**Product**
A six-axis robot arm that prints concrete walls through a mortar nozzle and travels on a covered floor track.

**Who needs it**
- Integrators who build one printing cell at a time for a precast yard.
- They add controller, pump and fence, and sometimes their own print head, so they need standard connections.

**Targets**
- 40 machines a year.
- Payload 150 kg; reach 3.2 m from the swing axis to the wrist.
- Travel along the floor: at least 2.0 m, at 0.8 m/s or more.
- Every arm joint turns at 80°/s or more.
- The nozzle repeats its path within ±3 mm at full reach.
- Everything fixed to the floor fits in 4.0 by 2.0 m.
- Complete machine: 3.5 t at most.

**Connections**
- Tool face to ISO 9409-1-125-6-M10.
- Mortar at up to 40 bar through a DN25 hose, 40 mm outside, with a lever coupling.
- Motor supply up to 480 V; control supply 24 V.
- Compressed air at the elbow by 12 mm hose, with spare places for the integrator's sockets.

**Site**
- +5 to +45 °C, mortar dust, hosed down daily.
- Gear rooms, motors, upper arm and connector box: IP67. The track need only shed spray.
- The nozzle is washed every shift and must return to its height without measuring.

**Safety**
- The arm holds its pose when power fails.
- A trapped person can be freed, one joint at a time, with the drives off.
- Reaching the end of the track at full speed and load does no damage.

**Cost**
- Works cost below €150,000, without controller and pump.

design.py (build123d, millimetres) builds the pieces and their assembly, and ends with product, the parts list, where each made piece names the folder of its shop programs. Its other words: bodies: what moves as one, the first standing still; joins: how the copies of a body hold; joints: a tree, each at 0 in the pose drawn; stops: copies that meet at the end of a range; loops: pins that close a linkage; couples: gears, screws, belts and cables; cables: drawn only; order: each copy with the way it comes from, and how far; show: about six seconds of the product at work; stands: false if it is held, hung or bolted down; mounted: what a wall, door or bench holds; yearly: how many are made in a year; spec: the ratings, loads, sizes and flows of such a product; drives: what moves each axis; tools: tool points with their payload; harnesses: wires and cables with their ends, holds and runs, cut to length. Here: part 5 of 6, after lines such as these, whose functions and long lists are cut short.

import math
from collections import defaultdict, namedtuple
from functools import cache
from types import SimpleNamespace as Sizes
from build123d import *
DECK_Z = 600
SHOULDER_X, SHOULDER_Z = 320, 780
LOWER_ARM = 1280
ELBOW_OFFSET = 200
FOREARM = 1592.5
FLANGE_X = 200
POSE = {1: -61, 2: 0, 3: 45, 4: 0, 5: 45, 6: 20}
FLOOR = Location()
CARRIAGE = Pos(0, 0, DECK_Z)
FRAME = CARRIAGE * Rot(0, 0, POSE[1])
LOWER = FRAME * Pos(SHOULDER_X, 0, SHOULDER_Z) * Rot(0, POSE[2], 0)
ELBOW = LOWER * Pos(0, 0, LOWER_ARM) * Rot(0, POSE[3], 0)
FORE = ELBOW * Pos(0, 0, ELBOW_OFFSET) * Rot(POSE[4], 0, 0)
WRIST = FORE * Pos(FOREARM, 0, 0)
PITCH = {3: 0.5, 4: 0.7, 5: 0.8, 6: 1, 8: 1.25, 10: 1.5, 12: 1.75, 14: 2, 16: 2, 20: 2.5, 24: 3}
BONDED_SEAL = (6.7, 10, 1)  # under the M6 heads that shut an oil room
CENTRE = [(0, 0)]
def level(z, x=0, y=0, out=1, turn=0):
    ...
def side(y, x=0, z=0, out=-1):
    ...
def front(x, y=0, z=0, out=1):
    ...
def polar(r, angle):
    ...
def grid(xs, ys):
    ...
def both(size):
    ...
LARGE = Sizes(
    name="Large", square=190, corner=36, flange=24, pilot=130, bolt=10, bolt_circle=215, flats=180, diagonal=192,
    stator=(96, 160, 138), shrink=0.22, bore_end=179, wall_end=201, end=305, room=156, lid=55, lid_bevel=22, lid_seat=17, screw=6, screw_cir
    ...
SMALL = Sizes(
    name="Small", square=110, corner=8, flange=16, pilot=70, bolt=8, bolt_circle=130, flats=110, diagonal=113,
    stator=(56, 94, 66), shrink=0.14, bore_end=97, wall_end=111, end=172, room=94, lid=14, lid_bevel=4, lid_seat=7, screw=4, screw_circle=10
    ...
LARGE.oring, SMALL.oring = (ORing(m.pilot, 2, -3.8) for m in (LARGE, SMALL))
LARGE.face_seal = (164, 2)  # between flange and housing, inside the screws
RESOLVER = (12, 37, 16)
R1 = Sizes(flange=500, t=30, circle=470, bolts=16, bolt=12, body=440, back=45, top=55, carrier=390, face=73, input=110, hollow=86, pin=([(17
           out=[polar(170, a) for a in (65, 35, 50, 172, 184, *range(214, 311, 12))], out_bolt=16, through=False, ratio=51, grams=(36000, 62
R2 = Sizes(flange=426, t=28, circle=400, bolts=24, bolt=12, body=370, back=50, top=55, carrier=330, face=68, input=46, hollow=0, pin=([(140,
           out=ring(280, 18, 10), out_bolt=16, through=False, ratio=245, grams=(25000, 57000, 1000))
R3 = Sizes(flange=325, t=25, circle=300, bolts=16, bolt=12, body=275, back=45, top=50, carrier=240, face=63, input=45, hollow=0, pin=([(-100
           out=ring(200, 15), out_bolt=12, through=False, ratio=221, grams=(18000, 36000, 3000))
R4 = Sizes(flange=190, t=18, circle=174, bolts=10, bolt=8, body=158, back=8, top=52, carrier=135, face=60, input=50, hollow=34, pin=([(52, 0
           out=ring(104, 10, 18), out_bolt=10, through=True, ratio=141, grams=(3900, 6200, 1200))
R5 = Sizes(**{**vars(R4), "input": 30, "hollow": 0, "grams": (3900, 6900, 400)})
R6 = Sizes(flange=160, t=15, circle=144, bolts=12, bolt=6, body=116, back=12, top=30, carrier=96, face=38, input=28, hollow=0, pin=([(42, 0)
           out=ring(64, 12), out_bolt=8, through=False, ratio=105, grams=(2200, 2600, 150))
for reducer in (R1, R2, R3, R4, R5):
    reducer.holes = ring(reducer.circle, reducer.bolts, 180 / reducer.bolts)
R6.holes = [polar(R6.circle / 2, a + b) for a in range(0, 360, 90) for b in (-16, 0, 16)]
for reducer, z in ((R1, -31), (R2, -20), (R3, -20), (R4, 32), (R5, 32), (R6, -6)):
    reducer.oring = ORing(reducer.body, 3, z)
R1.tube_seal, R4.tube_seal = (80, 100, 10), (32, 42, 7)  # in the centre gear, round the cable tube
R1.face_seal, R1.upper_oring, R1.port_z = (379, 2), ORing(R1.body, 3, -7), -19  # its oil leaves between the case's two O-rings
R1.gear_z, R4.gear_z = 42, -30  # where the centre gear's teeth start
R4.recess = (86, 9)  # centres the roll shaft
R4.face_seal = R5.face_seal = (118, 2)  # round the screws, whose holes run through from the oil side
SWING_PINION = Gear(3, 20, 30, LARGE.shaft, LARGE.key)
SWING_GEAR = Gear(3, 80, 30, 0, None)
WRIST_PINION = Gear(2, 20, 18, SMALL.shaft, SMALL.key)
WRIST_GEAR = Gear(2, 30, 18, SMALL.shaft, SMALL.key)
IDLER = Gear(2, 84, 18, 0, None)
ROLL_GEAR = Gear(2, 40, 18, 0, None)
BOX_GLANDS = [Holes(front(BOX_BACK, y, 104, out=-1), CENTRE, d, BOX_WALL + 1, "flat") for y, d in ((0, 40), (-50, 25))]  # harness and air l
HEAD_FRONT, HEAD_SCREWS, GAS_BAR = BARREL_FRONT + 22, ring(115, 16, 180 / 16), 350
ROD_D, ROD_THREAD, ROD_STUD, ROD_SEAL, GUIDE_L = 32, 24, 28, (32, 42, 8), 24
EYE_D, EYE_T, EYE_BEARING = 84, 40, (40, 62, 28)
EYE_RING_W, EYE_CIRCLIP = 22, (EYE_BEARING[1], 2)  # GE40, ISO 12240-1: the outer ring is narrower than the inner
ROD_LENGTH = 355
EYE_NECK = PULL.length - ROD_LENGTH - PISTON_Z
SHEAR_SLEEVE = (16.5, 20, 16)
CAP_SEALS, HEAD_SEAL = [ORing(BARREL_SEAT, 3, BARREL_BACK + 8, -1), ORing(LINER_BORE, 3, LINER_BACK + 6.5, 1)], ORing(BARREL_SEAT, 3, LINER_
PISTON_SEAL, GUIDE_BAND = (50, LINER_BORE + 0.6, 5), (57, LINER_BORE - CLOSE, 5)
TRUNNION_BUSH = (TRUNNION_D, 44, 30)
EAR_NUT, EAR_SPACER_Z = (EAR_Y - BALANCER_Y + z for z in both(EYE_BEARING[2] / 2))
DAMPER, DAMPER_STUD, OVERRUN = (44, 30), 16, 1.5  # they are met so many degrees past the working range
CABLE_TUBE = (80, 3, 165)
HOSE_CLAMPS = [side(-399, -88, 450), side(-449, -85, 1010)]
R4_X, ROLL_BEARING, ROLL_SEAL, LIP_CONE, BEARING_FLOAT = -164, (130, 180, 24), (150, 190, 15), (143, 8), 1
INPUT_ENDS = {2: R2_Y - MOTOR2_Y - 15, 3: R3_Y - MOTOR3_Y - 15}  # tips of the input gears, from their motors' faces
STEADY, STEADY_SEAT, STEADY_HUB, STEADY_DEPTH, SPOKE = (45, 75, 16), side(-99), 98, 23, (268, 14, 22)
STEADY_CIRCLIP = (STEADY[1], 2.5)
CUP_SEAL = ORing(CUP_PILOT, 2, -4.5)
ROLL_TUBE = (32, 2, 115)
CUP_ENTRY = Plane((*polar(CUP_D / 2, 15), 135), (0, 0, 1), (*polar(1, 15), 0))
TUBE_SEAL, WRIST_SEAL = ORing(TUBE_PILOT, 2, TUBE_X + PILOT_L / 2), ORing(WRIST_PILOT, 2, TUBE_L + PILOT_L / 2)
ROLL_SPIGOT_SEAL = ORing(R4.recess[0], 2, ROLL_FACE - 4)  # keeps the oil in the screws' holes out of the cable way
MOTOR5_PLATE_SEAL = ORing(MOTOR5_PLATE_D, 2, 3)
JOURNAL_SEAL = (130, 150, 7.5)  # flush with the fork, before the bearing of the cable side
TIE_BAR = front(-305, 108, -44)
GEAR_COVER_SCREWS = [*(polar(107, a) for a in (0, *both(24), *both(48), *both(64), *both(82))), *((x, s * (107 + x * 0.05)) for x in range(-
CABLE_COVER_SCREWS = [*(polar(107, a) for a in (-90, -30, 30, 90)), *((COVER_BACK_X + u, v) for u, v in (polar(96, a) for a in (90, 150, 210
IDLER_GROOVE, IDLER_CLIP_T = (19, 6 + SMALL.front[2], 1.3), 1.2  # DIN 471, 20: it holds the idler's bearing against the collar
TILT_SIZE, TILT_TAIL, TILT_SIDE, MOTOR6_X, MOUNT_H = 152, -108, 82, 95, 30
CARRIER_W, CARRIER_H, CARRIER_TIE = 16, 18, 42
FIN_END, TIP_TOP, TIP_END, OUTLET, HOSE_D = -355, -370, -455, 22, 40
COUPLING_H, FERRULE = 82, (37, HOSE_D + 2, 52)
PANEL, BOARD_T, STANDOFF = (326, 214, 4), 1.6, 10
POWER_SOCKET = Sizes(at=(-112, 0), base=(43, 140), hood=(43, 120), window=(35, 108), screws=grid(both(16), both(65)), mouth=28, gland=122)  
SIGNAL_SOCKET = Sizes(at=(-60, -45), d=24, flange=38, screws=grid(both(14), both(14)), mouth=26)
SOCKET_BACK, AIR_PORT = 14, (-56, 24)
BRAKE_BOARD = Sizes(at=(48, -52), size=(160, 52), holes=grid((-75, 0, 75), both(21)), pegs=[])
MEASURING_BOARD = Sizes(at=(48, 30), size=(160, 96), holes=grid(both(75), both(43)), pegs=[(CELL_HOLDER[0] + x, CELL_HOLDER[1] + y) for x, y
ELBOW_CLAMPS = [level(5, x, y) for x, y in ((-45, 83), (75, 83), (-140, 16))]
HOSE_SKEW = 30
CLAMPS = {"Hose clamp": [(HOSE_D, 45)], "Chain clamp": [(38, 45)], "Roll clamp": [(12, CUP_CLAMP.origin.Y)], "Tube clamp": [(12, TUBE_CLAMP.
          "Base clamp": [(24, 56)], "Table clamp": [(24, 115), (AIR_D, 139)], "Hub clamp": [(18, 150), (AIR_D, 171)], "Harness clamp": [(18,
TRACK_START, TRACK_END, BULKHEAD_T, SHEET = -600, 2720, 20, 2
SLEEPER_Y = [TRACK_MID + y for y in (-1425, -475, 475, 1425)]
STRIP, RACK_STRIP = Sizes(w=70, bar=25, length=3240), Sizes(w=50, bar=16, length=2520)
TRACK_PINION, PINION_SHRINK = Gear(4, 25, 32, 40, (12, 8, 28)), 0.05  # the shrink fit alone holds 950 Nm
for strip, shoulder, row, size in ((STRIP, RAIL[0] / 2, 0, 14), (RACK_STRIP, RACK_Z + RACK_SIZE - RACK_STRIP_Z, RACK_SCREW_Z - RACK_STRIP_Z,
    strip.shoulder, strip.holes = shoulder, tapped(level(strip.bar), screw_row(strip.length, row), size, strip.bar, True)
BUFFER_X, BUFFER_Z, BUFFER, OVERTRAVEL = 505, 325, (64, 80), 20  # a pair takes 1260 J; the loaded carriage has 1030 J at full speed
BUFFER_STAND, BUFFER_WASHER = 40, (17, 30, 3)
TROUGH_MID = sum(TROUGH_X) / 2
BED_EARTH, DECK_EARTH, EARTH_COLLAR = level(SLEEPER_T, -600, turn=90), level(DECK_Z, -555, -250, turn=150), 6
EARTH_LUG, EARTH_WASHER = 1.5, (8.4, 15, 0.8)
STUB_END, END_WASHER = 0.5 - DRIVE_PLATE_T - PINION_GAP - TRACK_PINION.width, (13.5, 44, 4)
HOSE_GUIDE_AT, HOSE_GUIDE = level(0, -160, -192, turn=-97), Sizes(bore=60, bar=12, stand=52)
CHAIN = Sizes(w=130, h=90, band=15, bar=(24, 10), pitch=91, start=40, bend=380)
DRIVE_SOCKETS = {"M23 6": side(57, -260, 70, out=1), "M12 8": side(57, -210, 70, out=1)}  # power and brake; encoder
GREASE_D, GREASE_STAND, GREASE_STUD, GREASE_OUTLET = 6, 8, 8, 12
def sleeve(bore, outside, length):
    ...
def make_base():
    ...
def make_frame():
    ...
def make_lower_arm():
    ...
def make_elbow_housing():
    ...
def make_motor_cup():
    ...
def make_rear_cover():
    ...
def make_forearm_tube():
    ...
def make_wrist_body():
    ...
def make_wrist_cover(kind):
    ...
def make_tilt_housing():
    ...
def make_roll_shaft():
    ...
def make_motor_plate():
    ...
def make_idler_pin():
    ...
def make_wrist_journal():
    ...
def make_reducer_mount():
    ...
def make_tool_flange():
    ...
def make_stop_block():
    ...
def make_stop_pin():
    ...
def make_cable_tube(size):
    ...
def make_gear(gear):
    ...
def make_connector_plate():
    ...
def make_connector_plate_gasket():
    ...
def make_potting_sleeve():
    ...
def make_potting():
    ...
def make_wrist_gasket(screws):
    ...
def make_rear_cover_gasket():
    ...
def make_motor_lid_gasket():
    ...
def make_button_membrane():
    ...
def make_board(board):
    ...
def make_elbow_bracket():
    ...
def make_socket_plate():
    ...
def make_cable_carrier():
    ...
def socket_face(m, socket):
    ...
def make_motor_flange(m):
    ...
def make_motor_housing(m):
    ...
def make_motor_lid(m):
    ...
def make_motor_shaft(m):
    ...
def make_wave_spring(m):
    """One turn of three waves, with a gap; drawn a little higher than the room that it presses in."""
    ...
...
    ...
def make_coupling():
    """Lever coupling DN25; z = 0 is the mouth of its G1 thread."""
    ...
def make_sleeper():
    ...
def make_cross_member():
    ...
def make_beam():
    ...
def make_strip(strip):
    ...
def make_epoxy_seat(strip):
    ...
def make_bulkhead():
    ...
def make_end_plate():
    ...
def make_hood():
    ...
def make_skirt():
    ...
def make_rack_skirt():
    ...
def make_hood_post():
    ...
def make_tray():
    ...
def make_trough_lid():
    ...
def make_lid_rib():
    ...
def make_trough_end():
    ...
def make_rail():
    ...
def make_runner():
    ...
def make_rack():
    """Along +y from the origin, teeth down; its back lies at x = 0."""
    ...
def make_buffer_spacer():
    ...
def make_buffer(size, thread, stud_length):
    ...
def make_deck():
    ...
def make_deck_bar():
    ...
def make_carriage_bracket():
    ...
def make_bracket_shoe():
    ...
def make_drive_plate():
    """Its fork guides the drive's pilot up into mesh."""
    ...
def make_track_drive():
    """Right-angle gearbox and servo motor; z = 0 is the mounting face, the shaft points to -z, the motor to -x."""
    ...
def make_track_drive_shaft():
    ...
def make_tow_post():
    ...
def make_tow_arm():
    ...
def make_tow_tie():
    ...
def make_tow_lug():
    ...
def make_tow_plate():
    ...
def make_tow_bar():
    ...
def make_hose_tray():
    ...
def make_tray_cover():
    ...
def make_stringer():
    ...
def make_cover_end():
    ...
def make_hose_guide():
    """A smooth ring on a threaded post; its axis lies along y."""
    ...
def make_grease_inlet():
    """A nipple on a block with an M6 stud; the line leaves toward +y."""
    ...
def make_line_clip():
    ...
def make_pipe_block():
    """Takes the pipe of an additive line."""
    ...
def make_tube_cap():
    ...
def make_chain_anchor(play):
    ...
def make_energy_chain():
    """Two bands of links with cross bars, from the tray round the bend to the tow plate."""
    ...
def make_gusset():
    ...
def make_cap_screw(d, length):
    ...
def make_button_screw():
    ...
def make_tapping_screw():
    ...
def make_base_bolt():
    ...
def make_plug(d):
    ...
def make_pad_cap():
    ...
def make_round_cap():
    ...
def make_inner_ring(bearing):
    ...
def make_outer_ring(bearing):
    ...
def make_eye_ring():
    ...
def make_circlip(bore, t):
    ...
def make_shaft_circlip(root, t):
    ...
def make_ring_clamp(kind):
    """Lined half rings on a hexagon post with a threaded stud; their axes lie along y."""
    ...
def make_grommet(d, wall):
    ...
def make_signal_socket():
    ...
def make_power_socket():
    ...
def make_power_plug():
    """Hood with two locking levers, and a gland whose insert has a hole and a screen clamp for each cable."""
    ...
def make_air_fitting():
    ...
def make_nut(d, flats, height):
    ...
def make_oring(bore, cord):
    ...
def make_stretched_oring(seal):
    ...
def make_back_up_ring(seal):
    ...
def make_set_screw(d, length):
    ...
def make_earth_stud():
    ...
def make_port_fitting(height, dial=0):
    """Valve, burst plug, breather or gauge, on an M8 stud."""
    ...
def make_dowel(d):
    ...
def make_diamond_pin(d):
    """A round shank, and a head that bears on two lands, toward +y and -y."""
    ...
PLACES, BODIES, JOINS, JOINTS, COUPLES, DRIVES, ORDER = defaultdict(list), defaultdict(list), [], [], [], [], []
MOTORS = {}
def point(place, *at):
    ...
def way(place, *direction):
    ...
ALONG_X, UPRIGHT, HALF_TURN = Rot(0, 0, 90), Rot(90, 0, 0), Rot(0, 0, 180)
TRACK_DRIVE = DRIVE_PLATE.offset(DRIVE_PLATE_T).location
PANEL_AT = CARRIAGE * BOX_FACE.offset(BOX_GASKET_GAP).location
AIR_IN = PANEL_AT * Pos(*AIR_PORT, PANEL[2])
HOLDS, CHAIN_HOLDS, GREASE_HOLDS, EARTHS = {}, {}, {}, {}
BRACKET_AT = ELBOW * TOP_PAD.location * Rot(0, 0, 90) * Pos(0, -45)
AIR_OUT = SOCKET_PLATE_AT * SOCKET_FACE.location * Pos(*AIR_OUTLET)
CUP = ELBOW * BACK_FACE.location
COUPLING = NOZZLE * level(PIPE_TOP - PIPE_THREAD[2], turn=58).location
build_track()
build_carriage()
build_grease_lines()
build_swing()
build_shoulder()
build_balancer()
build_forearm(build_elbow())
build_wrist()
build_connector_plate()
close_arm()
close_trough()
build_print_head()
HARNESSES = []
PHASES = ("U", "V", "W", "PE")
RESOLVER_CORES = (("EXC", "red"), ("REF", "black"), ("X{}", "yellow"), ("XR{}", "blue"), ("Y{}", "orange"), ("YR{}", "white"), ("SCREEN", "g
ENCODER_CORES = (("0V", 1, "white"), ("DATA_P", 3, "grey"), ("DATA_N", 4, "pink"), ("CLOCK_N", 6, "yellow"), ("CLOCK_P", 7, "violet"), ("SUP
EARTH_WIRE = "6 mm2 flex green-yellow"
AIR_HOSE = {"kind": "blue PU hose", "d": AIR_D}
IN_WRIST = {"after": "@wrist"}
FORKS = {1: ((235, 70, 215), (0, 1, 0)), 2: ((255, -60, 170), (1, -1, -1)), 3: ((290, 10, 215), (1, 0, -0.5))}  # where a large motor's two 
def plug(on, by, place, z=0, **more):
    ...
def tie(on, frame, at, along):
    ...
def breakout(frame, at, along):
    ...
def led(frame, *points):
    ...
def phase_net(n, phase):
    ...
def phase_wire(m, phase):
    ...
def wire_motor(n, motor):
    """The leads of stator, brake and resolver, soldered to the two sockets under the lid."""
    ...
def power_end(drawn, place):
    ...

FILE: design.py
def wire_arm():
    """Laid up to the open end of the forearm, where its clamp is closed; the wrist is then threaded over its end."""
    ends = {"power": power_end("Power socket-1", level(-SOCKET_BACK, out=-1)), "supply": {"board": "Brake board-1", "ref": "J1"}, "brakes": {"board": "Brake board-1", "ref": "J2"}}
    wires = [["GND", "power.25", "supply.1", "AWG16 flex black", 4.7], ["RELEASE", "power.26", "supply.3", "AWG16 flex orange", 4.7], ["+24V", "power.27", "supply.4", "AWG16 flex red", 1]]
    cables = []
    for n, motor in sorted(MOTORS.items()):
        m, end = motor.sizes, f"motor {n}"
        for name, socket, size in ((end, motor.socket, m.power), (f"feedback {n}", motor.signal, m.signal)):
            ends[name] = plug(socket, size.plug, motor.place * socket_face(m, size).location, size.barrel, keyed="by its place in the harness", **IN_WRIST if n > 4 else {})
        ends[f"resolver {n}"] = {"board": "Measuring board-1", "ref": f"J{n + 1}", "keyed": "numbered sleeves, stepped lengths"}
        wires += [[phase_net(n, phase), f"power.{k}", f"{end}.{pin}", phase_wire(m, phase), m.amps * (phase != "PE")] for k, (phase, pin) in enumerate(zip(PHASES, m.pins), 4 * n - 3)]
        wires += [[net, f"brakes.{at}", f"{end}.{pin}", f"{m.brake_wire} flex black", m.brake_amps] for net, at, pin in zip((f"BRAKE{n}", "GND"), (n + 6, n), m.pins[4:])]
        cables.append({"kind": "7x0.14 screened robot cable", "d": 5, "from": f"resolver {n}", "to": f"feedback {n}",
                       "cores": [[net.format(n), str(pin), str(pin), colour, 0.05] for pin, (net, colour) in enumerate(RESOLVER_CORES, 1)]})
    holds = {name: rings[0] for name, rings in HOLDS.items()} | {
        "cup": {"by": "Grommet-1", **breakout(CUP * CUP_ENTRY.location, (0, 0, -6), (0, 0, 1))},
        "window": tie("Wrist body-1", WRIST * TIE_BAR.location, (0, 11, 75), (0, 0, 1)) | IN_WRIST,
        "pivot": tie("Cable carrier-1", PLACES["Cable carrier"][0], (CARRIER_TIE, CARRIER_W / 2, CARRIER_H + 4), (0, 1, 0)) | IN_WRIST,
        **{f"fork {n}": breakout(MOTORS[n].place, *FORKS[n]) for n in FORKS},
    }
    trunk = [
        ["power", 240, "box"],
        ["table", 525, *led(FRAME, (20, 20, 450), (50, 60, 480)), "fork 1"],
        ["table", 550, *led(FRAME, (20, 10, 460), (30, 60, 600)), "fork 2"],
        ["table", 195, *led(FRAME, (-8, -130, 432), (-50, -175, 465)), "cheek"],
        ["cheek", 740, *led(FRAME, (-100, -320, 510), (-20, -375, 560), (100, -365, 610), (240, -330, 670)), "hub 2"],
        ["hub 2", 1265, *led(LOWER, (-10, -270, 400), (-15, -320, 900), (35, -400, 1150)), "hub 3"],
        ["hub 3", 800, *led(LOWER, (-45, -420, 1380)), *led(ELBOW, (-110, -350, 230), (-50, -270, 335), (20, -180, 385)), "elbow"],
        ["elbow", 120, "elbow left"],
        ["elbow left", 290, *led(ELBOW, (30, 200, 385)), "fork 3"],
        ["elbow left", 715, *led(ELBOW, (-10, 220, 360), (-160, 290, 240), (-310, 260, 135)), "cup"],
        ["cup", 210, *led(CUP, (60, 22, 135), (8, 8, 105)), "roll"],
        ["roll", 1375, *led(FORE, (-60, 0, 0), (600, 0, 0)), "tube"],
        ["tube", 350, *led(WRIST, (-400, 10, 0), (-310, 65, -25)), "window"],
        ["tube", 260, "motor 5"],
    ]
    # Through axes 1 and 5 the wires lie loose side by side, so that each twists about itself.
    loose = [
        ["supply", 190, "box"], ["brakes", 195, "box"], *([f"resolver {n}", length, "box"] for n, length in enumerate((180, 178, 184, 200, 215, 230), 1)),
        ["box", 31, "base", 820, *led(CARRIAGE, (-150, 40, 60), (-30, 110, 35), (45, 55, 45), (5, 5, 120), (0, 0, 200), (0, 0, 330)), *led(FRAME, (0, -25, 400)), "table"],
        *([f"fork {n}", length, f"{end} {n}"] for n in FORKS for end, length in (("motor", 125), ("feedback", 110 if n == 1 else 160))),
        ["cup", 170, *led(CUP, (100, 10, 137), (108, -50, 145)), "motor 4"], ["cup", 155, *led(CUP, (105, 10, 135), (108, -30, 135)), "feedback 4"],
        ["tube", 265, "feedback 5"],
        ["window", 410, *led(WRIST, (-165, 135, -25), (-105, 142, -40), (-50, 144, -72), (5, 145, -60)), "pivot"], ["pivot", 115, "motor 6"], ["pivot", 140, "feedback 6"],
    ]
    HARNESSES.append({"name": "Arm", "after": "@motor 4", "ends": ends, "holds": holds, "runs": [{"via": via, "cover": "sleeve"} for via in trunk] + loose, "wires": wires, "cables": cables})
    HARNESSES.append({
        "name": "Signal", "after": "Measuring board-1",
        "ends": {"socket": plug("Signal socket-1", "solder", PANEL_AT * level(PANEL[2] - SOCKET_BACK, *SIGNAL_SOCKET.at, out=-1).location), "board": {"board": "Measuring board-1", "ref": "J1"}},
        "runs": [{"via": ["socket", 80, "board"], "cover": "twisted"}],
        "wires": [[net, f"socket.{pin}", f"board.{pin}", f"AWG24 {colour}", 0.2] for pin, (net, colour) in enumerate(SIGNALS, 1)],
    })


def wire_air():
    """The blue line to the plate under the elbow, clamped beside the arm's harness."""
    HARNESSES.append({
        "name": "Air", "after": "@wrist", "holds": {name: rings[1] for name, rings in HOLDS.items() if rings[1:]},
        "ends": {"in": plug("Air fitting-2", "fitting", AIR_IN * Rot(180, 0, 0), 18), "out": plug("Air fitting-1", "fitting", AIR_OUT, 22)},
        "runs": [["in", 1100, *led(CARRIAGE * BOX_GLANDS[1].plane.location, (0, 0, 20), (0, 0, -30)), *led(CARRIAGE, (-170, -75, 70), (-40, -150, 35), (55, -95, 45), (8, -28, 120), (0, -24, 200), (0, -24, 320)), "table", 190, *led(FRAME, (-42, -162, 478)), "cheek",
                  720, *led(FRAME, (-105, -325, 535), (-10, -390, 590), (225, -355, 690)), "hub 2", 1265, *led(LOWER, (-10, -300, 400), (-5, -350, 900), (40, -415, 1150)), "hub 3",
                  785, *led(LOWER, (-45, -440, 1380)), *led(ELBOW, (-85, -340, 260), (10, -200, 395)), "elbow", 120, "elbow left",
                  1185, *led(ELBOW, (130, 200, 390), (330, 170, 250), (416, 130, 40), (335, 130, -160), (224, 150, -250)), "out"]],
        "cables": [{**AIR_HOSE, "from": "in", "to": "out"}],
    })


def wire_grease():
    """Each line is plugged into its runner block before the hood goes on."""
    for k, (x, y) in enumerate(grid(both(1), both(1)), 1):
        port = PLACES["Runner block"][k - 1] * front(50 * x, 72 * y, 30, out=x).location
        HARNESSES.append({
            "name": f"Grease {k}", "after": "@bracket 4", "holds": {name: {**hold, "after": hold["by"]} for name, hold in GREASE_HOLDS[k].items()},
            "ends": {"inlet": plug(f"Grease inlet-{k}", "fitting", PLACES["Grease inlet"][k - 1] * side(GREASE_OUTLET, z=GREASE_STAND, out=1).location, after=f"Grease inlet-{k}"),
                     "runner": plug(f"Runner block-{k}", "fitting", port)},
            "runs": [["inlet", 81, "leg", 160, "outer", 45, "inner", 240, [330 * x, 412 * y, 440], "runner"]],
            "cables": [{"kind": "black PA hose", "d": GREASE_D, "from": "inlet", "to": "runner"}],
        })


def wire_track():
    """From the cabinet through the trough, in a chain to the tow arm, and on to the base and the track drive."""
    colours = ("brown", "black", "grey", "green-yellow", "red", "blue")
    cores = [("power", f"4x{4 if n < 4 else 0.75}", MOTORS[n].sizes.amps, [(phase_net(n, phase), pin, colour) for pin, (phase, colour) in enumerate(zip(PHASES, colours), 4 * n - 3)]) for n in range(1, 7)]
    cores += [("power", "3x4", 4.7, [("GND", 25, "blue"), ("RELEASE", 26, "black"), ("+24V", 27, "brown")]),
              ("signal", "4x0.25", 0.2, [(net, pin, colour) for pin, (net, colour) in enumerate(SIGNALS, 1)]),
              ("drive", "6x1.5", 7, list(zip([*(phase_net(7, phase) for phase in PHASES), "BRAKE7", "GND"], LARGE.pins, colours))),
              ("encoder", "6x0.14", 0.2, [(f"TRACK_{net}", pin, colour) for net, pin, colour in ENCODER_CORES])]
    cables = [{"kind": f"{size} screened robot cable", "from": "cabinet", "to": to, "cores": [[net, f"{k}{pin:02}", str(pin), colour, amps * (net != "PE")] for net, pin, colour in wires]}
              for k, (to, size, amps, wires) in enumerate(cores, 1)]
    lane, y, z = CHAIN_HOLDS["tray"]["at"]
    HARNESSES.append({
        "name": "Track", "after": "Cable cover-1",
        "ends": {"cabinet": {"by": "open", "at": [lane, TRACK_END + 100, 36], "out": [0, -1, 0]}, "power": power_end("Power plug-1", level(POWER_SOCKET.gland)),
                 "signal": plug("Signal socket-1", "M23 4", PANEL_AT * Pos(*SIGNAL_SOCKET.at, PANEL[2]), SIGNAL_SOCKET.mouth), "earth": EARTHS["deck"], "air": plug("Air fitting-2", "fitting", AIR_IN, 22),
                 **{end: plug("Track drive-1", size, TRACK_DRIVE * face.location, 22) for end, (size, face) in zip(("drive", "encoder"), DRIVE_SOCKETS.items())}},
        "holds": {**CHAIN_HOLDS, "deck": breakout(Pos(*CHAIN_HOLDS["edge"]["at"]), (0, 0, 50), (0, 0, 1))},
        "runs": [{"via": ["cabinet", 442, "sleeper 4", 951, "sleeper 3", 951, "tray", 340, [(lane + TROUGH_MID) / 2, y - 120, z], "chain"], "cover": "ties"},
                 {"via": ["chain", 2045, [TROUGH_MID, SLEEPER_Y[1] + CHAIN.bend, z], "tow"], "chain": True},
                 {"via": ["tow", 770, [-930, -315, 362], [-850, -300, 325], [-770, -240, 280], [-680, -165, 280], [-635, -120, 350], "edge", 50, "deck"], "cover": "ties"},
                 {"via": ["deck", 151, "power"], "cover": "sleeve"}, ["deck", 225, "signal"], ["deck", 220, "air"], ["deck", 165, "earth"],
                 ["deck", 610, [-635, -30, 705], [-630, 80, 520], "drive"], ["deck", 570, [-635, -50, 685], [-625, 40, 520], "encoder"]],
        "cables": [*cables, {**AIR_HOSE, "from": "cabinet", "to": "air"}],
        "wires": [["PE", "cabinet.PE", "earth.1", EARTH_WIRE]],
    })
    HARNESSES.append({
        "name": "Bed earth", "ends": {"cabinet": {"by": "open", "at": [BED_EARTH.origin.X, SLEEPER_Y[-1] + 180, 12], "out": [0, -1, 0]}, "stud": EARTHS["bed"]},
        "runs": [["cabinet", 172, "stud"]], "wires": [["PE", "cabinet.PE", "stud.1", EARTH_WIRE]],
    })


SIGNALS = (("+24V", "brown"), ("GND", "white"), ("RS485_A", "grey"), ("RS485_B", "orange"))
LEADS = {"Large": {"stator": 105, "brake": 80, "resolver": 110}, "Small": {"stator": 65, "brake": 38, "resolver": 50}}
for number, servo in sorted(MOTORS.items()):
    wire_motor(number, servo)
wire_arm()
wire_air()
wire_grease()
wire_track()


def hung(*stretches):
    """A hose through points on several bodies, heading at each from the point before to the one after."""
    points = [(body, at) for body, along in stretches for at in along]
    return [[body, at, way(FLOOR, *(Vector(after) - Vector(before)))] for (body, at), (_, before), (_, after) in zip(points, points[:1] + points, points[1:] + points[-1:])]


def clamped(place):
    """The hose's straight stretch through a clamp."""
    return [point(place, 0, y, CLAMPS["Hose clamp"][0][1]) for y in (25, 0, -25)]


HOSE_BEND = 125
HOSE_LOOP = [(-2270, -1160), (-2110, -1150), (-1970, -1060), (-1930, -900), (-2010, -680), (-2230, -440), (-2490, -140), (-2590, 120), (-2550, 340), (-2370, 500), (-2150, 540)]
MORTAR_HOSE = [{"d": HOSE_D, "finish": "black rubber", "through": hung(
    ("track", led(FLOOR, *((x, y, HOSE_D / 2) for x, y in HOSE_LOOP), (-1950, 420, 24), (-1750, 230, 70))),
    ("carriage", [*led(FLOOR, (-1440, -150, 380), (-1190, -268, 600)), point(PLACES["Hose guide"][0], 0, 0, HOSE_GUIDE.stand - (HOSE_GUIDE.bore - HOSE_D) / 2 + 1),
                  *led(FLOOR, (-940, -303, 648), (-770, -335, 664), (-560, -395, 722), (-385, -440, 840))]),
    ("lower arm", [*led(LOWER, (-20, -455, -380), (-30, -455, -190), (-50, -452, 60)), *(at for pad in HOSE_CLAMPS for at in clamped(LOWER * pad.location * HALF_TURN)), *led(LOWER, (-55, -500, 1230))]),
    ("elbow", [*led(ELBOW, (0, -470, 145), (25, -400, 265), (50, -310, 352)), *clamped(BRACKET_AT * ELBOW_CLAMPS[2].location * Rot(0, 0, HOSE_SKEW)), *led(ELBOW, (255, -180, 320), (440, -245, 185))]),
    ("forearm", led(FORE, (613, -260, -149), (820, -260, -219), (1028, -260, -198), (1196, -260, -118), (1309, -255, -9), (1400, -240, 110), (1470, -205, 195))),
    ("tool", led(COUPLING * Pos(0, 0, COUPLING_H + FERRULE[2]), *((u - HOSE_BEND, 0, v) for u, v in (polar(HOSE_BEND, a) for a in (90, 60, 30, 5, 0))))),
)}]


# ================================================================ the product
WHITE, GREY, BLACK = "#eeefec paint", "#666c78 paint", "black paint"
POWER_CONNECTOR = "heavy-duty connector size 24B with hood, modular inserts: 12 poles 690 V 40 A, 16 poles 500 V 16 A"
GEAR_MOTOR = "right-angle servo gear motor 16:1, 480 V 3.5 kW, with through shaft, multi-turn absolute encoder, and brake with spring-return hand lever"
REDUCERS = {n: f"cycloidal reducer {r.flange} mm{', hollow' * bool(r.hollow)}, {r.ratio}:1, {r.peak} Nm at starts and stops, with its main bearings and seals" for n, r in enumerate((R1, R2, R3, R4, R5, R6), 1)}


def made(folder, material, finish, **more):
    return {"folder": folder, "material": material, "finish": finish, **more}


def bought(label, grams=None, finish="steel", **more):
    return {"bought": label, "finish": finish, **({"grams": grams} if grams else {}), **more}

def thread(male, d, start, end, pitch=None):
    return {"male": male, "d": d, "pitch": pitch or PITCH[d], "from": list(start), "to": list(end)}


def stud(d, length, z=0):
    return [thread(True, d, (0, 0, z), (0, 0, z - length))]


def sockets(at, d, mouth, floor):
    return [thread(False, d, (x, y, mouth), (x, y, floor)) for x, y in at]


def copies(name, piece):
    return [place * piece for place in PLACES[name]]


def nozzle_at(x, y, z, track=0):
    """The joints' values that hold the tool flange level at that point, the bracket keeping its heading."""
    swing = math.degrees(math.atan2(y - track, x))
    out, up = math.hypot(x, y - track) - SHOULDER_X, z + FLANGE_X - DECK_Z - SHOULDER_Z
    reach, fore = math.hypot(out, up), math.hypot(FOREARM, ELBOW_OFFSET)
    shoulder = math.degrees(math.atan2(out, up) - math.acos((LOWER_ARM**2 + reach**2 - fore**2) / (2 * LOWER_ARM * reach)))
    elbow = 90 + math.degrees(math.atan2(ELBOW_OFFSET, FOREARM) - math.acos((LOWER_ARM**2 + fore**2 - reach**2) / (2 * LOWER_ARM * fore)))
    angles = {1: swing, 2: shoulder, 3: elbow, 4: 0, 5: 90 - shoulder - elbow, 6: POSE[6] + swing - POSE[1]}
    return {"track": track, **{f"axis {n}": round(angle - POSE[n], 1) for n, angle in angles.items()}}


if __name__ == "__main__":
    assembly = Compound(children=[
        PLACES["Base"][0] * make_base(),  # Base-1
        PLACES["Turning frame"][0] * make_frame(),  # Turning frame-1
        PLACES["Lower arm"][0] * make_lower_arm(),  # Lower arm-1
        PLACES["Elbow housing"][0] * make_elbow_housing(),  # Elbow housing-1
        PLACES["Motor cup"][0] * make_motor_cup(),  # Motor cup-1
        PLACES["Rear cover"][0] * make_rear_cover(),  # Rear cover-1
        PLACES["Roll shaft"][0] * make_roll_shaft(),  # Roll shaft-1
        PLACES["Forearm tube"][0] * make_forearm_tube(),  # Forearm tube-1
        PLACES["Wrist body"][0] * make_wrist_body(),  # Wrist body-1
        PLACES["Gear cover"][0] * make_wrist_cover("gear"),  # Gear cover-1
        PLACES["Cable cover"][0] * make_wrist_cover("cable"),  # Cable cover-1
        PLACES["Tilt housing"][0] * make_tilt_housing(),  # Tilt housing-1
        PLACES["Wrist journal"][0] * make_wrist_journal(),  # Wrist journal-1
        PLACES["Motor plate"][0] * make_motor_plate(),  # Motor plate-1
        PLACES["Reducer mount"][0] * make_reducer_mount(),  # Reducer mount-1
        PLACES["Tool flange"][0] * make_tool_flange(),  # Tool flange-1
        PLACES["Stop block"][0] * make_stop_block(),  # Stop block-1
        PLACES["Idler pin"][0] * make_idler_pin(),  # Idler pin-1
        PLACES["Stop pin"][0] * make_stop_pin(),  # Stop pin-1
        PLACES["Swing pinion"][0] * make_gear(SWING_PINION),  # Swing pinion-1
        PLACES["Wrist pinion"][0] * make_gear(WRIST_PINION),  # Wrist pinion-1
        *copies("Wrist gear", make_gear(WRIST_GEAR)),  # Wrist gear
        PLACES["Idler gear"][0] * make_gear(IDLER),  # Idler gear-1
        PLACES["Track pinion"][0] * make_gear(TRACK_PINION),  # Track pinion-1
        PLACES["Swing cable tube"][0] * make_cable_tube(CABLE_TUBE),  # Swing cable tube-1
        PLACES["Roll cable tube"][0] * make_cable_tube(ROLL_TUBE),  # Roll cable tube-1
        PLACES["Connector plate"][0] * make_connector_plate(),  # Connector plate-1
        PLACES["Brake board"][0] * make_board(BRAKE_BOARD),  # Brake board-1
        PLACES["Measuring board"][0] * make_board(MEASURING_BOARD),  # Measuring board-1
        PLACES["Elbow bracket"][0] * make_elbow_bracket(),  # Elbow bracket-1
        PLACES["Socket plate"][0] * make_socket_plate(),  # Socket plate-1
        PLACES["Cable carrier"][0] * make_cable_carrier(),  # Cable carrier-1
        PLACES["Balancer barrel"][0] * make_balancer_barrel(),  # Balancer barrel-1
        PLACES["Balancer cap"][0] * make_balancer_cap(),  # Balancer cap-1
        PLACES["Balancer head"][0] * make_balancer_head(),  # Balancer head-1
        PLACES["Balancer liner"][0] * make_balancer_liner(),  # Balancer liner-1
        PLACES["Guide bush"][0] * make_guide_bush(),  # Guide bush-1
        PLACES["Piston"][0] * make_piston(),  # Piston-1
        PLACES["Pull rod"][0] * make_pull_rod(),  # Pull rod-1
        PLACES["Rod eye"][0] * make_rod_eye(),  # Rod eye-1
        PLACES["Ear pin"][0] * make_ear_pin(),  # Ear pin-1
        PLACES["Ear spacer"][0] * make_ear_spacer(),  # Ear spacer-1
        *copies("Trunnion pin", make_trunnion_pin()),  # Trunnion pin
        *copies("Pillow block", make_pillow_block()),  # Pillow block
        PLACES["Rod seal"][0] * make_lip_seal(ROD_SEAL),  # Rod seal-1
        PLACES["Rod wiper"][0] * make_wiper(),  # Rod wiper-1
        *copies("Piston seal", sleeve(*PISTON_SEAL)),  # Piston seal
        *copies("Guide band", make_guide_band()),  # Guide band
        PLACES["Fill valve"][0] * make_port_fitting(9),  # Fill valve-1
        PLACES["Pressure gauge"][0] * make_port_fitting(10, 23),  # Pressure gauge-1
        PLACES["Burst plug"][0] * make_port_fitting(6),  # Burst plug-1
        PLACES["Breather"][0] * make_port_fitting(7),  # Breather-1
        *copies("Shear sleeve", sleeve(*SHEAR_SLEEVE)),  # Shear sleeve
        PLACES["Connector plate gasket"][0] * make_connector_plate_gasket(),  # Connector plate gasket-1
        PLACES["Gear cover gasket"][0] * make_wrist_gasket(GEAR_COVER_SCREWS),  # Gear cover gasket-1
        PLACES["Cable cover gasket"][0] * make_wrist_gasket(CABLE_COVER_SCREWS),  # Cable cover gasket-1
        PLACES["Rear cover gasket"][0] * make_rear_cover_gasket(),  # Rear cover gasket-1
        *copies("Large motor lid gasket", make_motor_lid_gasket()),  # Large motor lid gasket
        *copies("Lid rib", make_lid_rib()),  # Lid rib
        *copies("Earth stud", make_earth_stud()),  # Earth stud
        *copies("Lock washer M8", sleeve(*EARTH_WASHER)),  # Lock washer M8
        *copies("Nut M8", make_nut(8, 13, 6.8)),  # Nut M8
        *copies("Thin nut M10", make_nut(10, 16, 5)),  # Thin nut M10
        PLACES["Set screw M12x12"][0] * make_set_screw(12, 12),  # Set screw M12x12-1
        *copies("Set screw M20x25", make_set_screw(20, 25)),  # Set screw M20x25
        *copies("Large motor flange", make_motor_flange(LARGE)),  # Large motor flange
        *copies("Large motor housing", make_motor_housing(LARGE)),  # Large motor housing
        *copies("Large motor lid", make_motor_lid(LARGE)),  # Large motor lid
        *copies("Large motor shaft", make_motor_shaft(LARGE)),  # Large motor shaft
        *copies("Large resolver holder", make_resolver_holder(LARGE)),  # Large resolver holder
        *copies("Large stator", make_stator(LARGE)),  # Large stator
        *copies("Large rotor", make_rotor(LARGE)),  # Large rotor
        *copies("Large brake", make_brake(LARGE)),  # Large brake
        *copies("Large brake disc", make_brake_disc(LARGE)),  # Large brake disc
        PLACES["Strong brake"][0] * make_brake(LARGE),  # Strong brake-1
        PLACES["Strong brake disc"][0] * make_brake_disc(LARGE),  # Strong brake disc-1
        *copies("Large shaft seal", sleeve(*LARGE.seal)),  # Large shaft seal
        *copies("Large motor socket", make_motor_socket(LARGE, LARGE.power)),  # Large motor socket
        *copies("Large resolver socket", make_motor_socket(LARGE, LARGE.signal)),  # Large resolver socket
        *copies("Large key", make_key(LARGE.key)),  # Large key
        *copies("Large brake key", make_key(LARGE.brake_key)),  # Large brake key
        *copies("Large wave spring", make_wave_spring(LARGE)),  # Large wave spring
        *copies("Small motor flange", make_motor_flange(SMALL)),  # Small motor flange
        *copies("Small motor housing", make_motor_housing(SMALL)),  # Small motor housing
        *copies("Small motor lid", make_motor_lid(SMALL)),  # Small motor lid
        *copies("Small motor shaft", make_motor_shaft(SMALL)),  # Small motor shaft
        *copies("Small resolver holder", make_resolver_holder(SMALL)),  # Small resolver holder
        *copies("Small stator", make_stator(SMALL)),  # Small stator
        *copies("Small rotor", make_rotor(SMALL)),  # Small rotor
        *copies("Small brake", make_brake(SMALL)),  # Small brake
        *copies("Small brake disc", make_brake_disc(SMALL)),  # Small brake disc
        *copies("Small shaft seal", sleeve(*SMALL.seal)),  # Small shaft seal
        *copies("Small motor socket", make_motor_socket(SMALL, SMALL.power)),  # Small motor socket
        *copies("Small resolver socket", make_motor_socket(SMALL, SMALL.signal)),  # Small resolver socket
        *copies("Small key", make_key(SMALL.key)),  # Small key
        *copies("Small wave spring", make_wave_spring(SMALL)),  # Small wave spring
        *copies("Resolver stator", sleeve(24, *RESOLVER[1:])),  # Resolver stator
        *copies("Resolver rotor", sleeve(RESOLVER[0], 23, RESOLVER[2])),  # Resolver rotor
        PLACES["Reducer 1 case"][0] * make_reducer_case(R1),  # Reducer 1 case-1
        PLACES["Reducer 1 carrier"][0] * make_reducer_carrier(R1),  # Reducer 1 carrier-1
        PLACES["Reducer 1 centre gear"][0] * make_centre_gear(R1, SWING_GEAR),  # Reducer 1 centre gear-1
        PLACES["Reducer 2 case"][0] * make_reducer_case(R2),  # Reducer 2 case-1
        PLACES["Reducer 2 carrier"][0] * make_reducer_carrier(R2),  # Reducer 2 carrier-1
        PLACES["Reducer 2 input gear"][0] * make_drawn_gear(R2, INPUT_ENDS[2]),  # Reducer 2 input gear-1
        PLACES["Reducer 3 case"][0] * make_reducer_case(R3),  # Reducer 3 case-1
        PLACES["Reducer 3 carrier"][0] * make_reducer_carrier(R3),  # Reducer 3 carrier-1
        PLACES["Reducer 3 input gear"][0] * make_drawn_gear(R3, INPUT_ENDS[3]),  # Reducer 3 input gear-1
        PLACES["Reducer 4 case"][0] * make_reducer_case(R4),  # Reducer 4 case-1
        PLACES["Reducer 4 carrier"][0] * make_reducer_carrier(R4),  # Reducer 4 carrier-1
        PLACES["Reducer 4 centre gear"][0] * make_centre_gear(R4, ROLL_GEAR),  # Reducer 4 centre gear-1
        PLACES["Reducer 5 case"][0] * make_reducer_case(R5),  # Reducer 5 case-1
        PLACES["Reducer 5 carrier"][0] * make_reducer_carrier(R5),  # Reducer 5 carrier-1
        PLACES["Reducer 5 input shaft"][0] * make_input_shaft(),  # Reducer 5 input shaft-1
        PLACES["Reducer 6 case"][0] * make_reducer_case(R6),  # Reducer 6 case-1
        PLACES["Reducer 6 carrier"][0] * make_reducer_carrier(R6),  # Reducer 6 carrier-1
        PLACES["Reducer 6 input gear"][0] * make_input_gear(R6, SMALL, MOUNT_H),  # Reducer 6 input gear-1
        *copies("Bearing 6207 inner ring", make_inner_ring(LARGE.front)),  # Bearing 6207 inner ring
        *copies("Bearing 6207 outer ring", make_outer_ring(LARGE.front)),  # Bearing 6207 outer ring
        *copies("Bearing 6205 inner ring", make_inner_ring(LARGE.rear)),  # Bearing 6205 inner ring
        *copies("Bearing 6205 outer ring", make_outer_ring(LARGE.rear)),  # Bearing 6205 outer ring
        *copies("Bearing 6004 inner ring", make_inner_ring(SMALL.front)),  # Bearing 6004 inner ring
        *copies("Bearing 6004 outer ring", make_outer_ring(SMALL.front)),  # Bearing 6004 outer ring
        *copies("Bearing 6002 inner ring", make_inner_ring(SMALL.rear)),  # Bearing 6002 inner ring
        *copies("Bearing 6002 outer ring", make_outer_ring(SMALL.rear)),  # Bearing 6002 outer ring
        *copies("Bearing 61926 inner ring", make_inner_ring(ROLL_BEARING)),  # Bearing 61926 inner ring
        *copies("Bearing 61926 outer ring", make_outer_ring(ROLL_BEARING)),  # Bearing 61926 outer ring
        PLACES["Eye bearing inner ring"][0] * make_inner_ring(EYE_BEARING),  # Eye bearing inner ring-1
        PLACES["Eye bearing outer ring"][0] * make_eye_ring(),  # Eye bearing outer ring-1
        PLACES["Circlip 62"][0] * make_circlip(*EYE_CIRCLIP),  # Circlip 62-1
        PLACES["Bearing 6009 inner ring"][0] * make_inner_ring(STEADY),  # Bearing 6009 inner ring-1
        PLACES["Bearing 6009 outer ring"][0] * make_outer_ring(STEADY),  # Bearing 6009 outer ring-1
        PLACES["Circlip 75"][0] * make_circlip(*STEADY_CIRCLIP),  # Circlip 75-1
        PLACES["Circlip 20"][0] * make_shaft_circlip(IDLER_GROOVE[0], IDLER_CLIP_T),  # Circlip 20-1
        PLACES["Journal seal"][0] * make_lip_seal(JOURNAL_SEAL),  # Journal seal-1
        PLACES["Forearm seal"][0] * make_lip_seal(ROLL_SEAL),  # Forearm seal-1
        PLACES["Swing tube seal"][0] * make_lip_seal(R1.tube_seal),  # Swing tube seal-1
        PLACES["Roll tube seal"][0] * make_lip_seal(R4.tube_seal),  # Roll tube seal-1
        *copies("Trunnion bush", sleeve(*TRUNNION_BUSH)),  # Trunnion bush
        *copies("Oil plug", make_plug(20)),  # Oil plug
        *copies("Small oil plug", make_plug(10)),  # Small oil plug
        *copies("Pad cap", make_pad_cap()),  # Pad cap
        PLACES["Round cap"][0] * make_round_cap(),  # Round cap-1
        PLACES["Drain plug"][0] * make_round_cap(),  # Drain plug-1
        PLACES["Button membrane"][0] * make_button_membrane(),  # Button membrane-1
        PLACES["Tube grommet"][0] * make_grommet(CABLE_TUBE[0] - 2 * CABLE_TUBE[1], 2.5),  # Tube grommet-1
        PLACES["Grommet"][0] * make_grommet(25, 5.4),  # Grommet-1
        PLACES["Potting sleeve"][0] * make_potting_sleeve(),  # Potting sleeve-1
        PLACES["Potting"][0] * make_potting(),  # Potting-1
        PLACES["Air grommet"][0] * make_grommet(25, 6.5),  # Air grommet-1
        PLACES["Power socket"][0] * make_power_socket(),  # Power socket-1
        PLACES["Power plug"][0] * make_power_plug(),  # Power plug-1
        PLACES["Signal socket"][0] * make_signal_socket(),  # Signal socket-1
        *copies("Air fitting", make_air_fitting()),  # Air fitting
        *copies("Lock nut M16", make_nut(16, 22, 8)),  # Lock nut M16
        *copies("Hose clamp", make_ring_clamp("Hose clamp")),  # Hose clamp
        *copies("Chain clamp", make_ring_clamp("Chain clamp")),  # Chain clamp
        PLACES["Base clamp"][0] * make_ring_clamp("Base clamp"),  # Base clamp-1
        PLACES["Tube clamp"][0] * make_ring_clamp("Tube clamp"),  # Tube clamp-1
        PLACES["Table clamp"][0] * make_ring_clamp("Table clamp"),  # Table clamp-1
        *copies("Hub clamp", make_ring_clamp("Hub clamp")),  # Hub clamp
        *copies("Harness clamp", make_ring_clamp("Harness clamp")),  # Harness clamp
        PLACES["Roll clamp"][0] * make_ring_clamp("Roll clamp"),  # Roll clamp-1
        PLACES["Head plate"][0] * make_head_plate(),  # Head plate-1
        *copies("Head web", make_head_web()),  # Head web
        PLACES["Head sleeve"][0] * make_head_sleeve(),  # Head sleeve-1
        PLACES["Nozzle pipe"][0] * make_nozzle_pipe(),  # Nozzle pipe-1
        PLACES["Nozzle body"][0] * make_nozzle_body(),  # Nozzle body-1
        PLACES["Nozzle tip"][0] * make_nozzle_tip(),  # Nozzle tip-1
        PLACES["Tip clamp"][0] * make_tip_clamp(),  # Tip clamp-1
        PLACES["Hose coupling"][0] * make_coupling(),  # Hose coupling-1
        PLACES["Hose ferrule"][0] * sleeve(*FERRULE),  # Hose ferrule-1
        *copies("Sleeper", make_sleeper()),  # Sleeper
        *copies("Cross member", make_cross_member()),  # Cross member
        *copies("Beam", make_beam()),  # Beam
        *copies("Rail strip", make_strip(STRIP)),  # Rail strip
        PLACES["Rack strip"][0] * make_strip(RACK_STRIP),  # Rack strip-1
        *copies("Rail seat", make_epoxy_seat(STRIP)),  # Rail seat
        PLACES["Rack seat"][0] * make_epoxy_seat(RACK_STRIP),  # Rack seat-1
        *copies("Bulkhead", make_bulkhead()),  # Bulkhead
        *copies("Hood post", make_hood_post()),  # Hood post
        *copies("End plate", make_end_plate()),  # End plate
        *copies("Hood", make_hood()),  # Hood
        *copies("Skirt", make_skirt()),  # Skirt
        *copies("Rack skirt", make_rack_skirt()),  # Rack skirt
        *copies("Tray", make_tray()),  # Tray
        *copies("Trough lid", make_trough_lid()),  # Trough lid
        PLACES["Trough end"][0] * make_trough_end(),  # Trough end-1
        *copies("Rail", make_rail()),  # Rail
        *copies("Runner block", make_runner()),  # Runner block
        PLACES["Rack"][0] * make_rack(),  # Rack-1
        *copies("Buffer", make_buffer(BUFFER, 16, BULKHEAD_T)),  # Buffer
        *copies("Buffer spacer", make_buffer_spacer()),  # Buffer spacer
        *copies("Washer M16", sleeve(*BUFFER_WASHER)),  # Washer M16
        *copies("Damper", make_buffer(DAMPER, 12, DAMPER_STUD)),  # Damper
        PLACES["Deck"][0] * make_deck(),  # Deck-1
        *copies("Deck bar", make_deck_bar()),  # Deck bar
        PLACES["Drive plate"][0] * make_drive_plate(),  # Drive plate-1
        *copies("Carriage bracket", make_carriage_bracket()),  # Carriage bracket
        *copies("Bracket shoe", make_bracket_shoe()),  # Bracket shoe
        *copies("Tow post", make_tow_post()),  # Tow post
        *copies("Tow arm", make_tow_arm()),  # Tow arm
        PLACES["Tow tie"][0] * make_tow_tie(),  # Tow tie-1
        *copies("Tow lug", make_tow_lug()),  # Tow lug
        *copies("Gusset", make_gusset()),  # Gusset
        PLACES["Tow plate"][0] * make_tow_plate(),  # Tow plate-1
        PLACES["Tow bar"][0] * make_tow_bar(),  # Tow bar-1
        PLACES["Hose tray"][0] * make_hose_tray(),  # Hose tray-1
        PLACES["Tray cover"][0] * make_tray_cover(),  # Tray cover-1
        PLACES["Stringer"][0] * make_stringer(),  # Stringer-1
        *copies("Cover end", make_cover_end()),  # Cover end
        PLACES["Hose guide"][0] * make_hose_guide(),  # Hose guide-1
        *copies("Grease inlet", make_grease_inlet()),  # Grease inlet
        *copies("Line clip", make_line_clip()),  # Line clip
        PLACES["Pipe block"][0] * make_pipe_block(),  # Pipe block-1
        *copies("Tube cap", make_tube_cap()),  # Tube cap
        PLACES["Chain anchor"][0] * make_chain_anchor(RUNNING),  # Chain anchor-1
        PLACES["Energy chain"][0] * make_energy_chain(),  # Energy chain-1
        PLACES["Track drive"][0] * make_track_drive(),  # Track drive-1
        PLACES["Track drive shaft"][0] * make_track_drive_shaft(),  # Track drive shaft-1
        *copies("Bolt M24x100", make_base_bolt()),  # Bolt M24x100
        *copies("Washer M24", sleeve(25, 44, 4)),  # Washer M24
        PLACES["End washer"][0] * sleeve(*END_WASHER),  # End washer-1
        PLACES["Nut M24"][0] * make_nut(24, 36, 21.5),  # Nut M24-1
        *copies("Button screw M6x12", make_button_screw()),  # Button screw M6x12
        *copies("Tapping screw 4.8x13", make_tapping_screw()),  # Tapping screw 4.8x13
        *copies("Standoff M3x14", sleeve(3, 4.2, 14)),  # Standoff M3x14
        PLACES["Dowel 10x20"][0] * make_dowel(10),  # Dowel 10x20-1
        PLACES["Dowel 16x50"][0] * make_dowel(16),  # Dowel 16x50-1
        PLACES["Diamond pin 6x12"][0] * make_diamond_pin(6),  # Diamond pin 6x12-1
        *copies("Diamond pin 8x16", make_diamond_pin(8)),  # Diamond pin 8x16
        *copies("Diamond pin 10x20", make_diamond_pin(10)),  # Diamond pin 10x20
        *copies("Diamond pin 12x24", make_diamond_pin(12)),  # Diamond pin 12x24
        PLACES["Diamond pin 16x50"][0] * make_diamond_pin(16),  # Diamond pin 16x50-1
        *copies("Screw M3x8", make_cap_screw(3, 8)),  # Screw M3x8
        *copies("Screw M4x8", make_cap_screw(4, 8)),  # Screw M4x8
        *copies("Screw M4x16", make_cap_screw(4, 16)),  # Screw M4x16
        *copies("Screw M4x20", make_cap_screw(4, 20)),  # Screw M4x20
        *copies("Screw M4x50", make_cap_screw(4, 50)),  # Screw M4x50
        *copies("Screw M6x12", make_cap_screw(6, 12)),  # Screw M6x12
        *copies("Screw M6x16", make_cap_screw(6, 16)),  # Screw M6x16
        *copies("Screw M6x20", make_cap_screw(6, 20)),  # Screw M6x20
        *copies("Screw M6x30", make_cap_screw(6, 30)),  # Screw M6x30
        *copies("Screw M6x40", make_cap_screw(6, 40)),  # Screw M6x40
        *copies("Screw M6x45", make_cap_screw(6, 45)),  # Screw M6x45
        *copies("Screw M6x55", make_cap_screw(6, 55)),  # Screw M6x55
        *copies("Screw M6x90", make_cap_screw(6, 90)),  # Screw M6x90
        *copies("Screw M8x16", make_cap_screw(8, 16)),  # Screw M8x16
        *copies("Screw M8x25", make_cap_screw(8, 25)),  # Screw M8x25
        *copies("Screw M8x30", make_cap_screw(8, 30)),  # Screw M8x30
        *copies("Screw M8x40", make_cap_screw(8, 40)),  # Screw M8x40
        *copies("Screw M8x50", make_cap_screw(8, 50)),  # Screw M8x50
        *copies("Screw M10x25", make_cap_screw(10, 25)),  # Screw M10x25
        *copies("Screw M10x35", make_cap_screw(10, 35)),  # Screw M10x35
        *copies("Screw M10x40", make_cap_screw(10, 40)),  # Screw M10x40
        *copies("Screw M10x70", make_cap_screw(10, 70)),  # Screw M10x70
        PLACES["Screw M10x220"][0] * make_cap_screw(10, 220),  # Screw M10x220-1
        PLACES["Screw M12x30"][0] * make_cap_screw(12, 30),  # Screw M12x30-1
        *copies("Screw M12x35", make_cap_screw(12, 35)),  # Screw M12x35
        *copies("Screw M12x50", make_cap_screw(12, 50)),  # Screw M12x50
        *copies("Screw M14x45", make_cap_screw(14, 45)),  # Screw M14x45
        *copies("Screw M14x50", make_cap_screw(14, 50)),  # Screw M14x50
        *copies("Screw M16x40", make_cap_screw(16, 40)),  # Screw M16x40
        *copies("Screw M16x50", make_cap_screw(16, 50)),  # Screw M16x50
        *copies("Screw M16x65", make_cap_screw(16, 65)),  # Screw M16x65
        *copies("Screw M16x70", make_cap_screw(16, 70)),  # Screw M16x70
        *copies("Screw M16x75", make_cap_screw(16, 75)),  # Screw M16x75
        *copies("Screw M16x100", make_cap_screw(16, 100)),  # Screw M16x100
        PLACES["O-ring 54x3"][0] * make_stretched_oring(CAP_SEALS[1]),  # O-ring 54x3-1
        *copies("O-ring 66x2", make_stretched_oring(SMALL.oring)),  # O-ring 66x2
        PLACES["O-ring 81x2"][0] * make_stretched_oring(ROLL_SPIGOT_SEAL),  # O-ring 81x2-1
        *copies("O-ring 93x3", make_stretched_oring(HEAD_SEAL)),  # O-ring 93x3
        PLACES["O-ring 109x3"][0] * make_stretched_oring(R6.oring),  # O-ring 109x3-1
        PLACES["O-ring 120x2"][0] * make_stretched_oring(WRIST_SEAL),  # O-ring 120x2-1
        *copies("O-ring 124x2", make_stretched_oring(LARGE.oring)),  # O-ring 124x2
        PLACES["O-ring 144x2"][0] * make_stretched_oring(TUBE_SEAL),  # O-ring 144x2-1
        *copies("O-ring 150x3", make_stretched_oring(R4.oring)),  # O-ring 150x3
        PLACES["O-ring 164x2"][0] * make_stretched_oring(MOTOR5_PLATE_SEAL),  # O-ring 164x2-1
        PLACES["O-ring 213x2"][0] * make_stretched_oring(CUP_SEAL),  # O-ring 213x2-1
        PLACES["O-ring 265x3"][0] * make_stretched_oring(R3.oring),  # O-ring 265x3-1
        PLACES["O-ring 358x3"][0] * make_stretched_oring(R2.oring),  # O-ring 358x3-1
        *copies("O-ring 426x3", make_stretched_oring(R1.oring)),  # O-ring 426x3
        PLACES["Back-up ring 55x60"][0] * make_back_up_ring(CAP_SEALS[1]),  # Back-up ring 55x60-1
        *copies("Back-up ring 95x100", make_back_up_ring(HEAD_SEAL)),  # Back-up ring 95x100
        *copies("Face O-ring 118x2", make_oring(*R4.face_seal)),  # Face O-ring 118x2
        *copies("Face O-ring 164x2", make_oring(*LARGE.face_seal)),  # Face O-ring 164x2
        PLACES["Face O-ring 379x2"][0] * make_oring(*R1.face_seal),  # Face O-ring 379x2-1
        *copies("Bonded seal M6", sleeve(*BONDED_SEAL)),  # Bonded seal M6
    ])

product = {
    "name": "Concrete printing robot on a floor track",
    "yearly": 40,
    "pieces": {
        "Base": made("base", "ductile iron", WHITE),
        "Turning frame": made("turning_frame", "ductile iron", WHITE),
        "Lower arm": made("lower_arm", "ductile iron", WHITE),
        "Elbow housing": made("elbow_housing", "ductile iron", WHITE),
        "Motor cup": made("motor_cup", "aluminium A356", WHITE),
        "Rear cover": made("rear_cover", "aluminium A356", WHITE),
        "Roll shaft": made("roll_shaft", "ductile iron", WHITE),
        "Forearm tube": made("forearm_tube", "aluminium A356", WHITE),
        "Wrist body": made("wrist_body", "ductile iron", WHITE),
        "Gear cover": made("gear_cover", "aluminium A356", WHITE),
        "Cable cover": made("cable_cover", "aluminium A356", WHITE),
        "Tilt housing": made("tilt_housing", "ductile iron", WHITE),
        "Wrist journal": made("wrist_journal", "steel C45", "steel"),
        "Motor plate": made("motor_plate", "steel C45", "steel"),
        "Reducer mount": made("reducer_mount", "steel C45", WHITE),
        "Tool flange": made("tool_flange", "steel C45", "blackened steel"),
        "Stop block": made("stop_block", "structural steel S355", WHITE),
        "Idler pin": made("idler_pin", "alloy steel 42CrMo4", "steel"),
        "Stop pin": made("stop_pin", "structural steel S355", WHITE),
        "Swing pinion": made("swing_pinion", "case-hardening steel 16MnCr5", "steel"),
        "Wrist pinion": made("wrist_pinion", "case-hardening steel 16MnCr5", "steel"),
        "Wrist gear": made("wrist_gear", "case-hardening steel 16MnCr5", "steel"),
        "Idler gear": made("idler_gear", "case-hardening steel 16MnCr5", "steel"),
        "Track pinion": made("track_pinion", "case-hardening steel 16MnCr5", "steel"),
        "Swing cable tube": made("swing_cable_tube", "steel C45", "chrome"),
        "Roll cable tube": made("roll_cable_tube", "steel C45", "chrome"),
        "Connector plate": made("connector_plate", "mild steel S235", WHITE),
        "Brake board": made("brake_board", "FR4", "green plastic"),
        "Measuring board": made("measuring_board", "FR4", "green plastic"),
        "Elbow bracket": made("elbow_bracket", "mild steel S235", "zinc steel"),
        "Socket plate": made("socket_plate", "mild steel S235", "blackened steel"),
        "Cable carrier": made("cable_carrier", "steel DC01", "zinc steel"),
        "Balancer barrel": made("balancer_barrel", "structural steel S355", WHITE),
        "Balancer cap": made("balancer_cap", "structural steel S355", WHITE),
        "Balancer head": made("balancer_head", "steel C45", WHITE),
        "Balancer liner": made("balancer_liner", "structural steel S355", "steel"),
        "Guide bush": made("guide_bush", "phosphor bronze", "bronze"),
        "Piston": made("piston", "steel C45", "steel", threads=sockets(CENTRE, ROD_THREAD, 0, -ROD_STUD)),
        "Pull rod": made("pull_rod", "alloy steel 42CrMo4", "chrome", threads=stud(ROD_THREAD, ROD_STUD) + stud(ROD_THREAD, -ROD_STUD, ROD_LENGTH)),
        "Rod eye": made("rod_eye", "structural steel S355", WHITE, threads=[thread(False, ROD_THREAD, (EYE_NECK, 0, 0), (EYE_NECK - ROD_STUD, 0, 0))]),
        "Ear pin": made("ear_pin", "alloy steel 42CrMo4", "blackened steel", threads=stud(ROD_THREAD, ROD_STUD, EAR_NUT + 1)),
        "Ear spacer": made("ear_spacer", "steel C45", "blackened steel"),
        "Trunnion pin": made("trunnion_pin", "structural steel S355", "steel"),
        "Pillow block": made("pillow_block", "structural steel S355", WHITE),
        "Rod seal": bought("polyurethane rod lip seal 32x42x8 with back-up ring, 400 bar", finish="black rubber", material="TPU"),
        "Rod wiper": bought("metal-cased polyurethane rod wiper 32x42x5/7", finish="black rubber", material="TPU"),
        "Piston seal": bought("polyurethane piston lip seal 50x60x5, 400 bar", finish="black rubber", material="TPU"),
        "Guide band": bought("slit guide band 57x60x5, bronze-filled PTFE", 4, "bronze", material="PTFE", flexible=True),
        "Fill valve": bought("gas spring charging valve M8 with cap, 400 bar", 12, "brass", threads=stud(8, 10)),
        "Pressure gauge": bought("miniature pressure gauge M8, 0 to 400 bar", 25, "stainless steel", threads=stud(8, 10)),
        "Burst plug": bought(f"bursting disc plug M8, {GAS_BAR} bar", 10, "brass", threads=stud(8, 10)),
        "Breather": bought("sintered bronze breather M8", 8, "bronze", threads=stud(8, 10)),
        "Shear sleeve": bought("slotted spring bush 16.5x20x16"),
        "Connector plate gasket": made("connector_plate_gasket", "rubber NBR", "black rubber"),
        "Gear cover gasket": made("gear_cover_gasket", "rubber NBR", "black rubber"),
        "Cable cover gasket": made("cable_cover_gasket", "rubber NBR", "black rubber"),
        "Rear cover gasket": made("rear_cover_gasket", "rubber NBR", "black rubber"),
        "Large motor lid gasket": made("large_motor_lid_gasket", "rubber NBR", "black rubber"),
        "Lid rib": made("lid_rib", "mild steel S235", WHITE),
        "Earth stud": bought("brass earthing stud M8 with collar", 25, "brass", threads=stud(8, 12) + stud(8, -11, EARTH_COLLAR)),
        "Lock washer M8": bought("serrated lock washer DIN 6798 A 8.4", finish="zinc steel"),
        "Nut M8": bought("ISO4032 M8", finish="zinc steel"),
        "Thin nut M10": bought("ISO4035 M10", finish="zinc steel"),
        "Set screw M12x12": bought("ISO4026 M12x12", finish="zinc steel"),
        "Set screw M20x25": bought("ISO4026 M20x25", finish="zinc steel"),
        "Large motor flange": made("large_motor_flange", "aluminium 6061-T6", WHITE),
        "Large motor housing": made("large_motor_housing", "aluminium 6063-T6", WHITE),
        "Large motor lid": made("large_motor_lid", "aluminium A356", WHITE),
        "Large motor shaft": made("large_motor_shaft", "alloy steel 42CrMo4", "steel"),
        "Large resolver holder": made("large_resolver_holder", "aluminium 6061-T6", "aluminium"),
        "Large stator": bought("frameless servo motor 160 mm, 480 V 5.5 kW, 32 Nm at 15 A, to 3700 rpm", LARGE.grams.stator, "copper"),
        "Large rotor": bought("frameless servo motor 160 mm, 480 V 5.5 kW, 32 Nm at 15 A, to 3700 rpm", LARGE.grams.rotor),

        "Large brake": bought("spring-applied holding brake 45 Nm 24 V 24 W", LARGE.grams.brake, "blackened steel"),
        "Large brake disc": bought("spring-applied holding brake 45 Nm 24 V 24 W"),
        "Strong brake": bought("spring-applied holding brake 60 Nm 24 V 24 W", LARGE.grams.brake, "blackened steel"),
        "Strong brake disc": bought("spring-applied holding brake 60 Nm 24 V 24 W"),
        "Large shaft seal": bought("rotary shaft seal 35x50x7 FKM", finish="black rubber", material="rubber FKM"),
        "Large motor socket": bought("M23 power socket, 6 poles 630 V 28 A", 60, "nickel"),
        "Large resolver socket": bought("M12 screened socket, 8 poles", 20, "nickel"),
        "Large key": bought("parallel key DIN 6885 A 8x7x26"),
        "Large brake key": bought("parallel key DIN 6885 A 6x6x16"),
        "Large wave spring": bought("bearing preload wave spring for a 52 bore, 140 N at 2 high", material="spring steel", flexible=True),
        "Small motor flange": made("small_motor_flange", "aluminium 6061-T6", WHITE),
        "Small motor housing": made("small_motor_housing", "aluminium 6063-T6", WHITE),
        "Small motor lid": made("small_motor_lid", "aluminium A356", WHITE),
        "Small motor shaft": made("small_motor_shaft", "alloy steel 42CrMo4", "steel"),
        "Small resolver holder": made("small_resolver_holder", "aluminium 6061-T6", "aluminium"),
        "Small stator": bought("frameless servo motor 94 mm, 480 V 2 kW, 7 Nm at 4.8 A, to 5400 rpm", SMALL.grams.stator, "copper"),
        "Small rotor": bought("frameless servo motor 94 mm, 480 V 2 kW, 7 Nm at 4.8 A, to 5400 rpm", SMALL.grams.rotor),
        "Small brake": bought("spring-applied holding brake 9 Nm 24 V 12 W", SMALL.grams.brake, "blackened steel"),
        "Small brake disc": bought("spring-applied holding brake 9 Nm 24 V 12 W"),
        "Small shaft seal": bought("rotary shaft seal 20x30x5 FKM", finish="black rubber", material="rubber FKM"),
        "Small motor socket": bought("Mini-Fit 2x4 bulkhead socket, 600 V 9 A", 12, "black plastic"),
        "Small resolver socket": bought("Micro-Fit 2x4 bulkhead socket", 6, "black plastic"),
        "Small key": bought("parallel key DIN 6885 A 5x5x15"),
        "Small wave spring": bought("bearing preload wave spring for a 32 bore, 90 N at 2 high", material="spring steel", flexible=True),
        "Resolver stator": bought("frameless resolver size 15, 7 V 10 kHz", 60, "copper"),
        "Resolver rotor": bought("frameless resolver size 15, 7 V 10 kHz", 30),
        "Reducer 1 case": bought(REDUCERS[1], R1.grams[0], "steel"),
        "Reducer 1 carrier": bought(REDUCERS[1], R1.grams[1], threads=sockets(R1.out, R1.out_bolt, R1.face, R1.face - carrier_thread(R1))),
        "Reducer 1 centre gear": bought(REDUCERS[1], R1.grams[2]),
        "Reducer 2 case": bought(REDUCERS[2], R2.grams[0], WHITE),
        "Reducer 2 carrier": bought(REDUCERS[2], R2.grams[1], threads=sockets(R2.out, R2.out_bolt, R2.face, R2.face - carrier_thread(R2))),
        "Reducer 2 input gear": bought(REDUCERS[2], R2.grams[2]),
        "Reducer 3 case": bought(REDUCERS[3], R3.grams[0], WHITE),
        "Reducer 3 carrier": bought(REDUCERS[3], R3.grams[1], threads=sockets(R3.out, R3.out_bolt, R3.face, R3.face - carrier_thread(R3))),
        "Reducer 3 input gear": bought(REDUCERS[3], R3.grams[2]),
        "Reducer 4 case": bought(REDUCERS[4], R4.grams[0], "steel"),
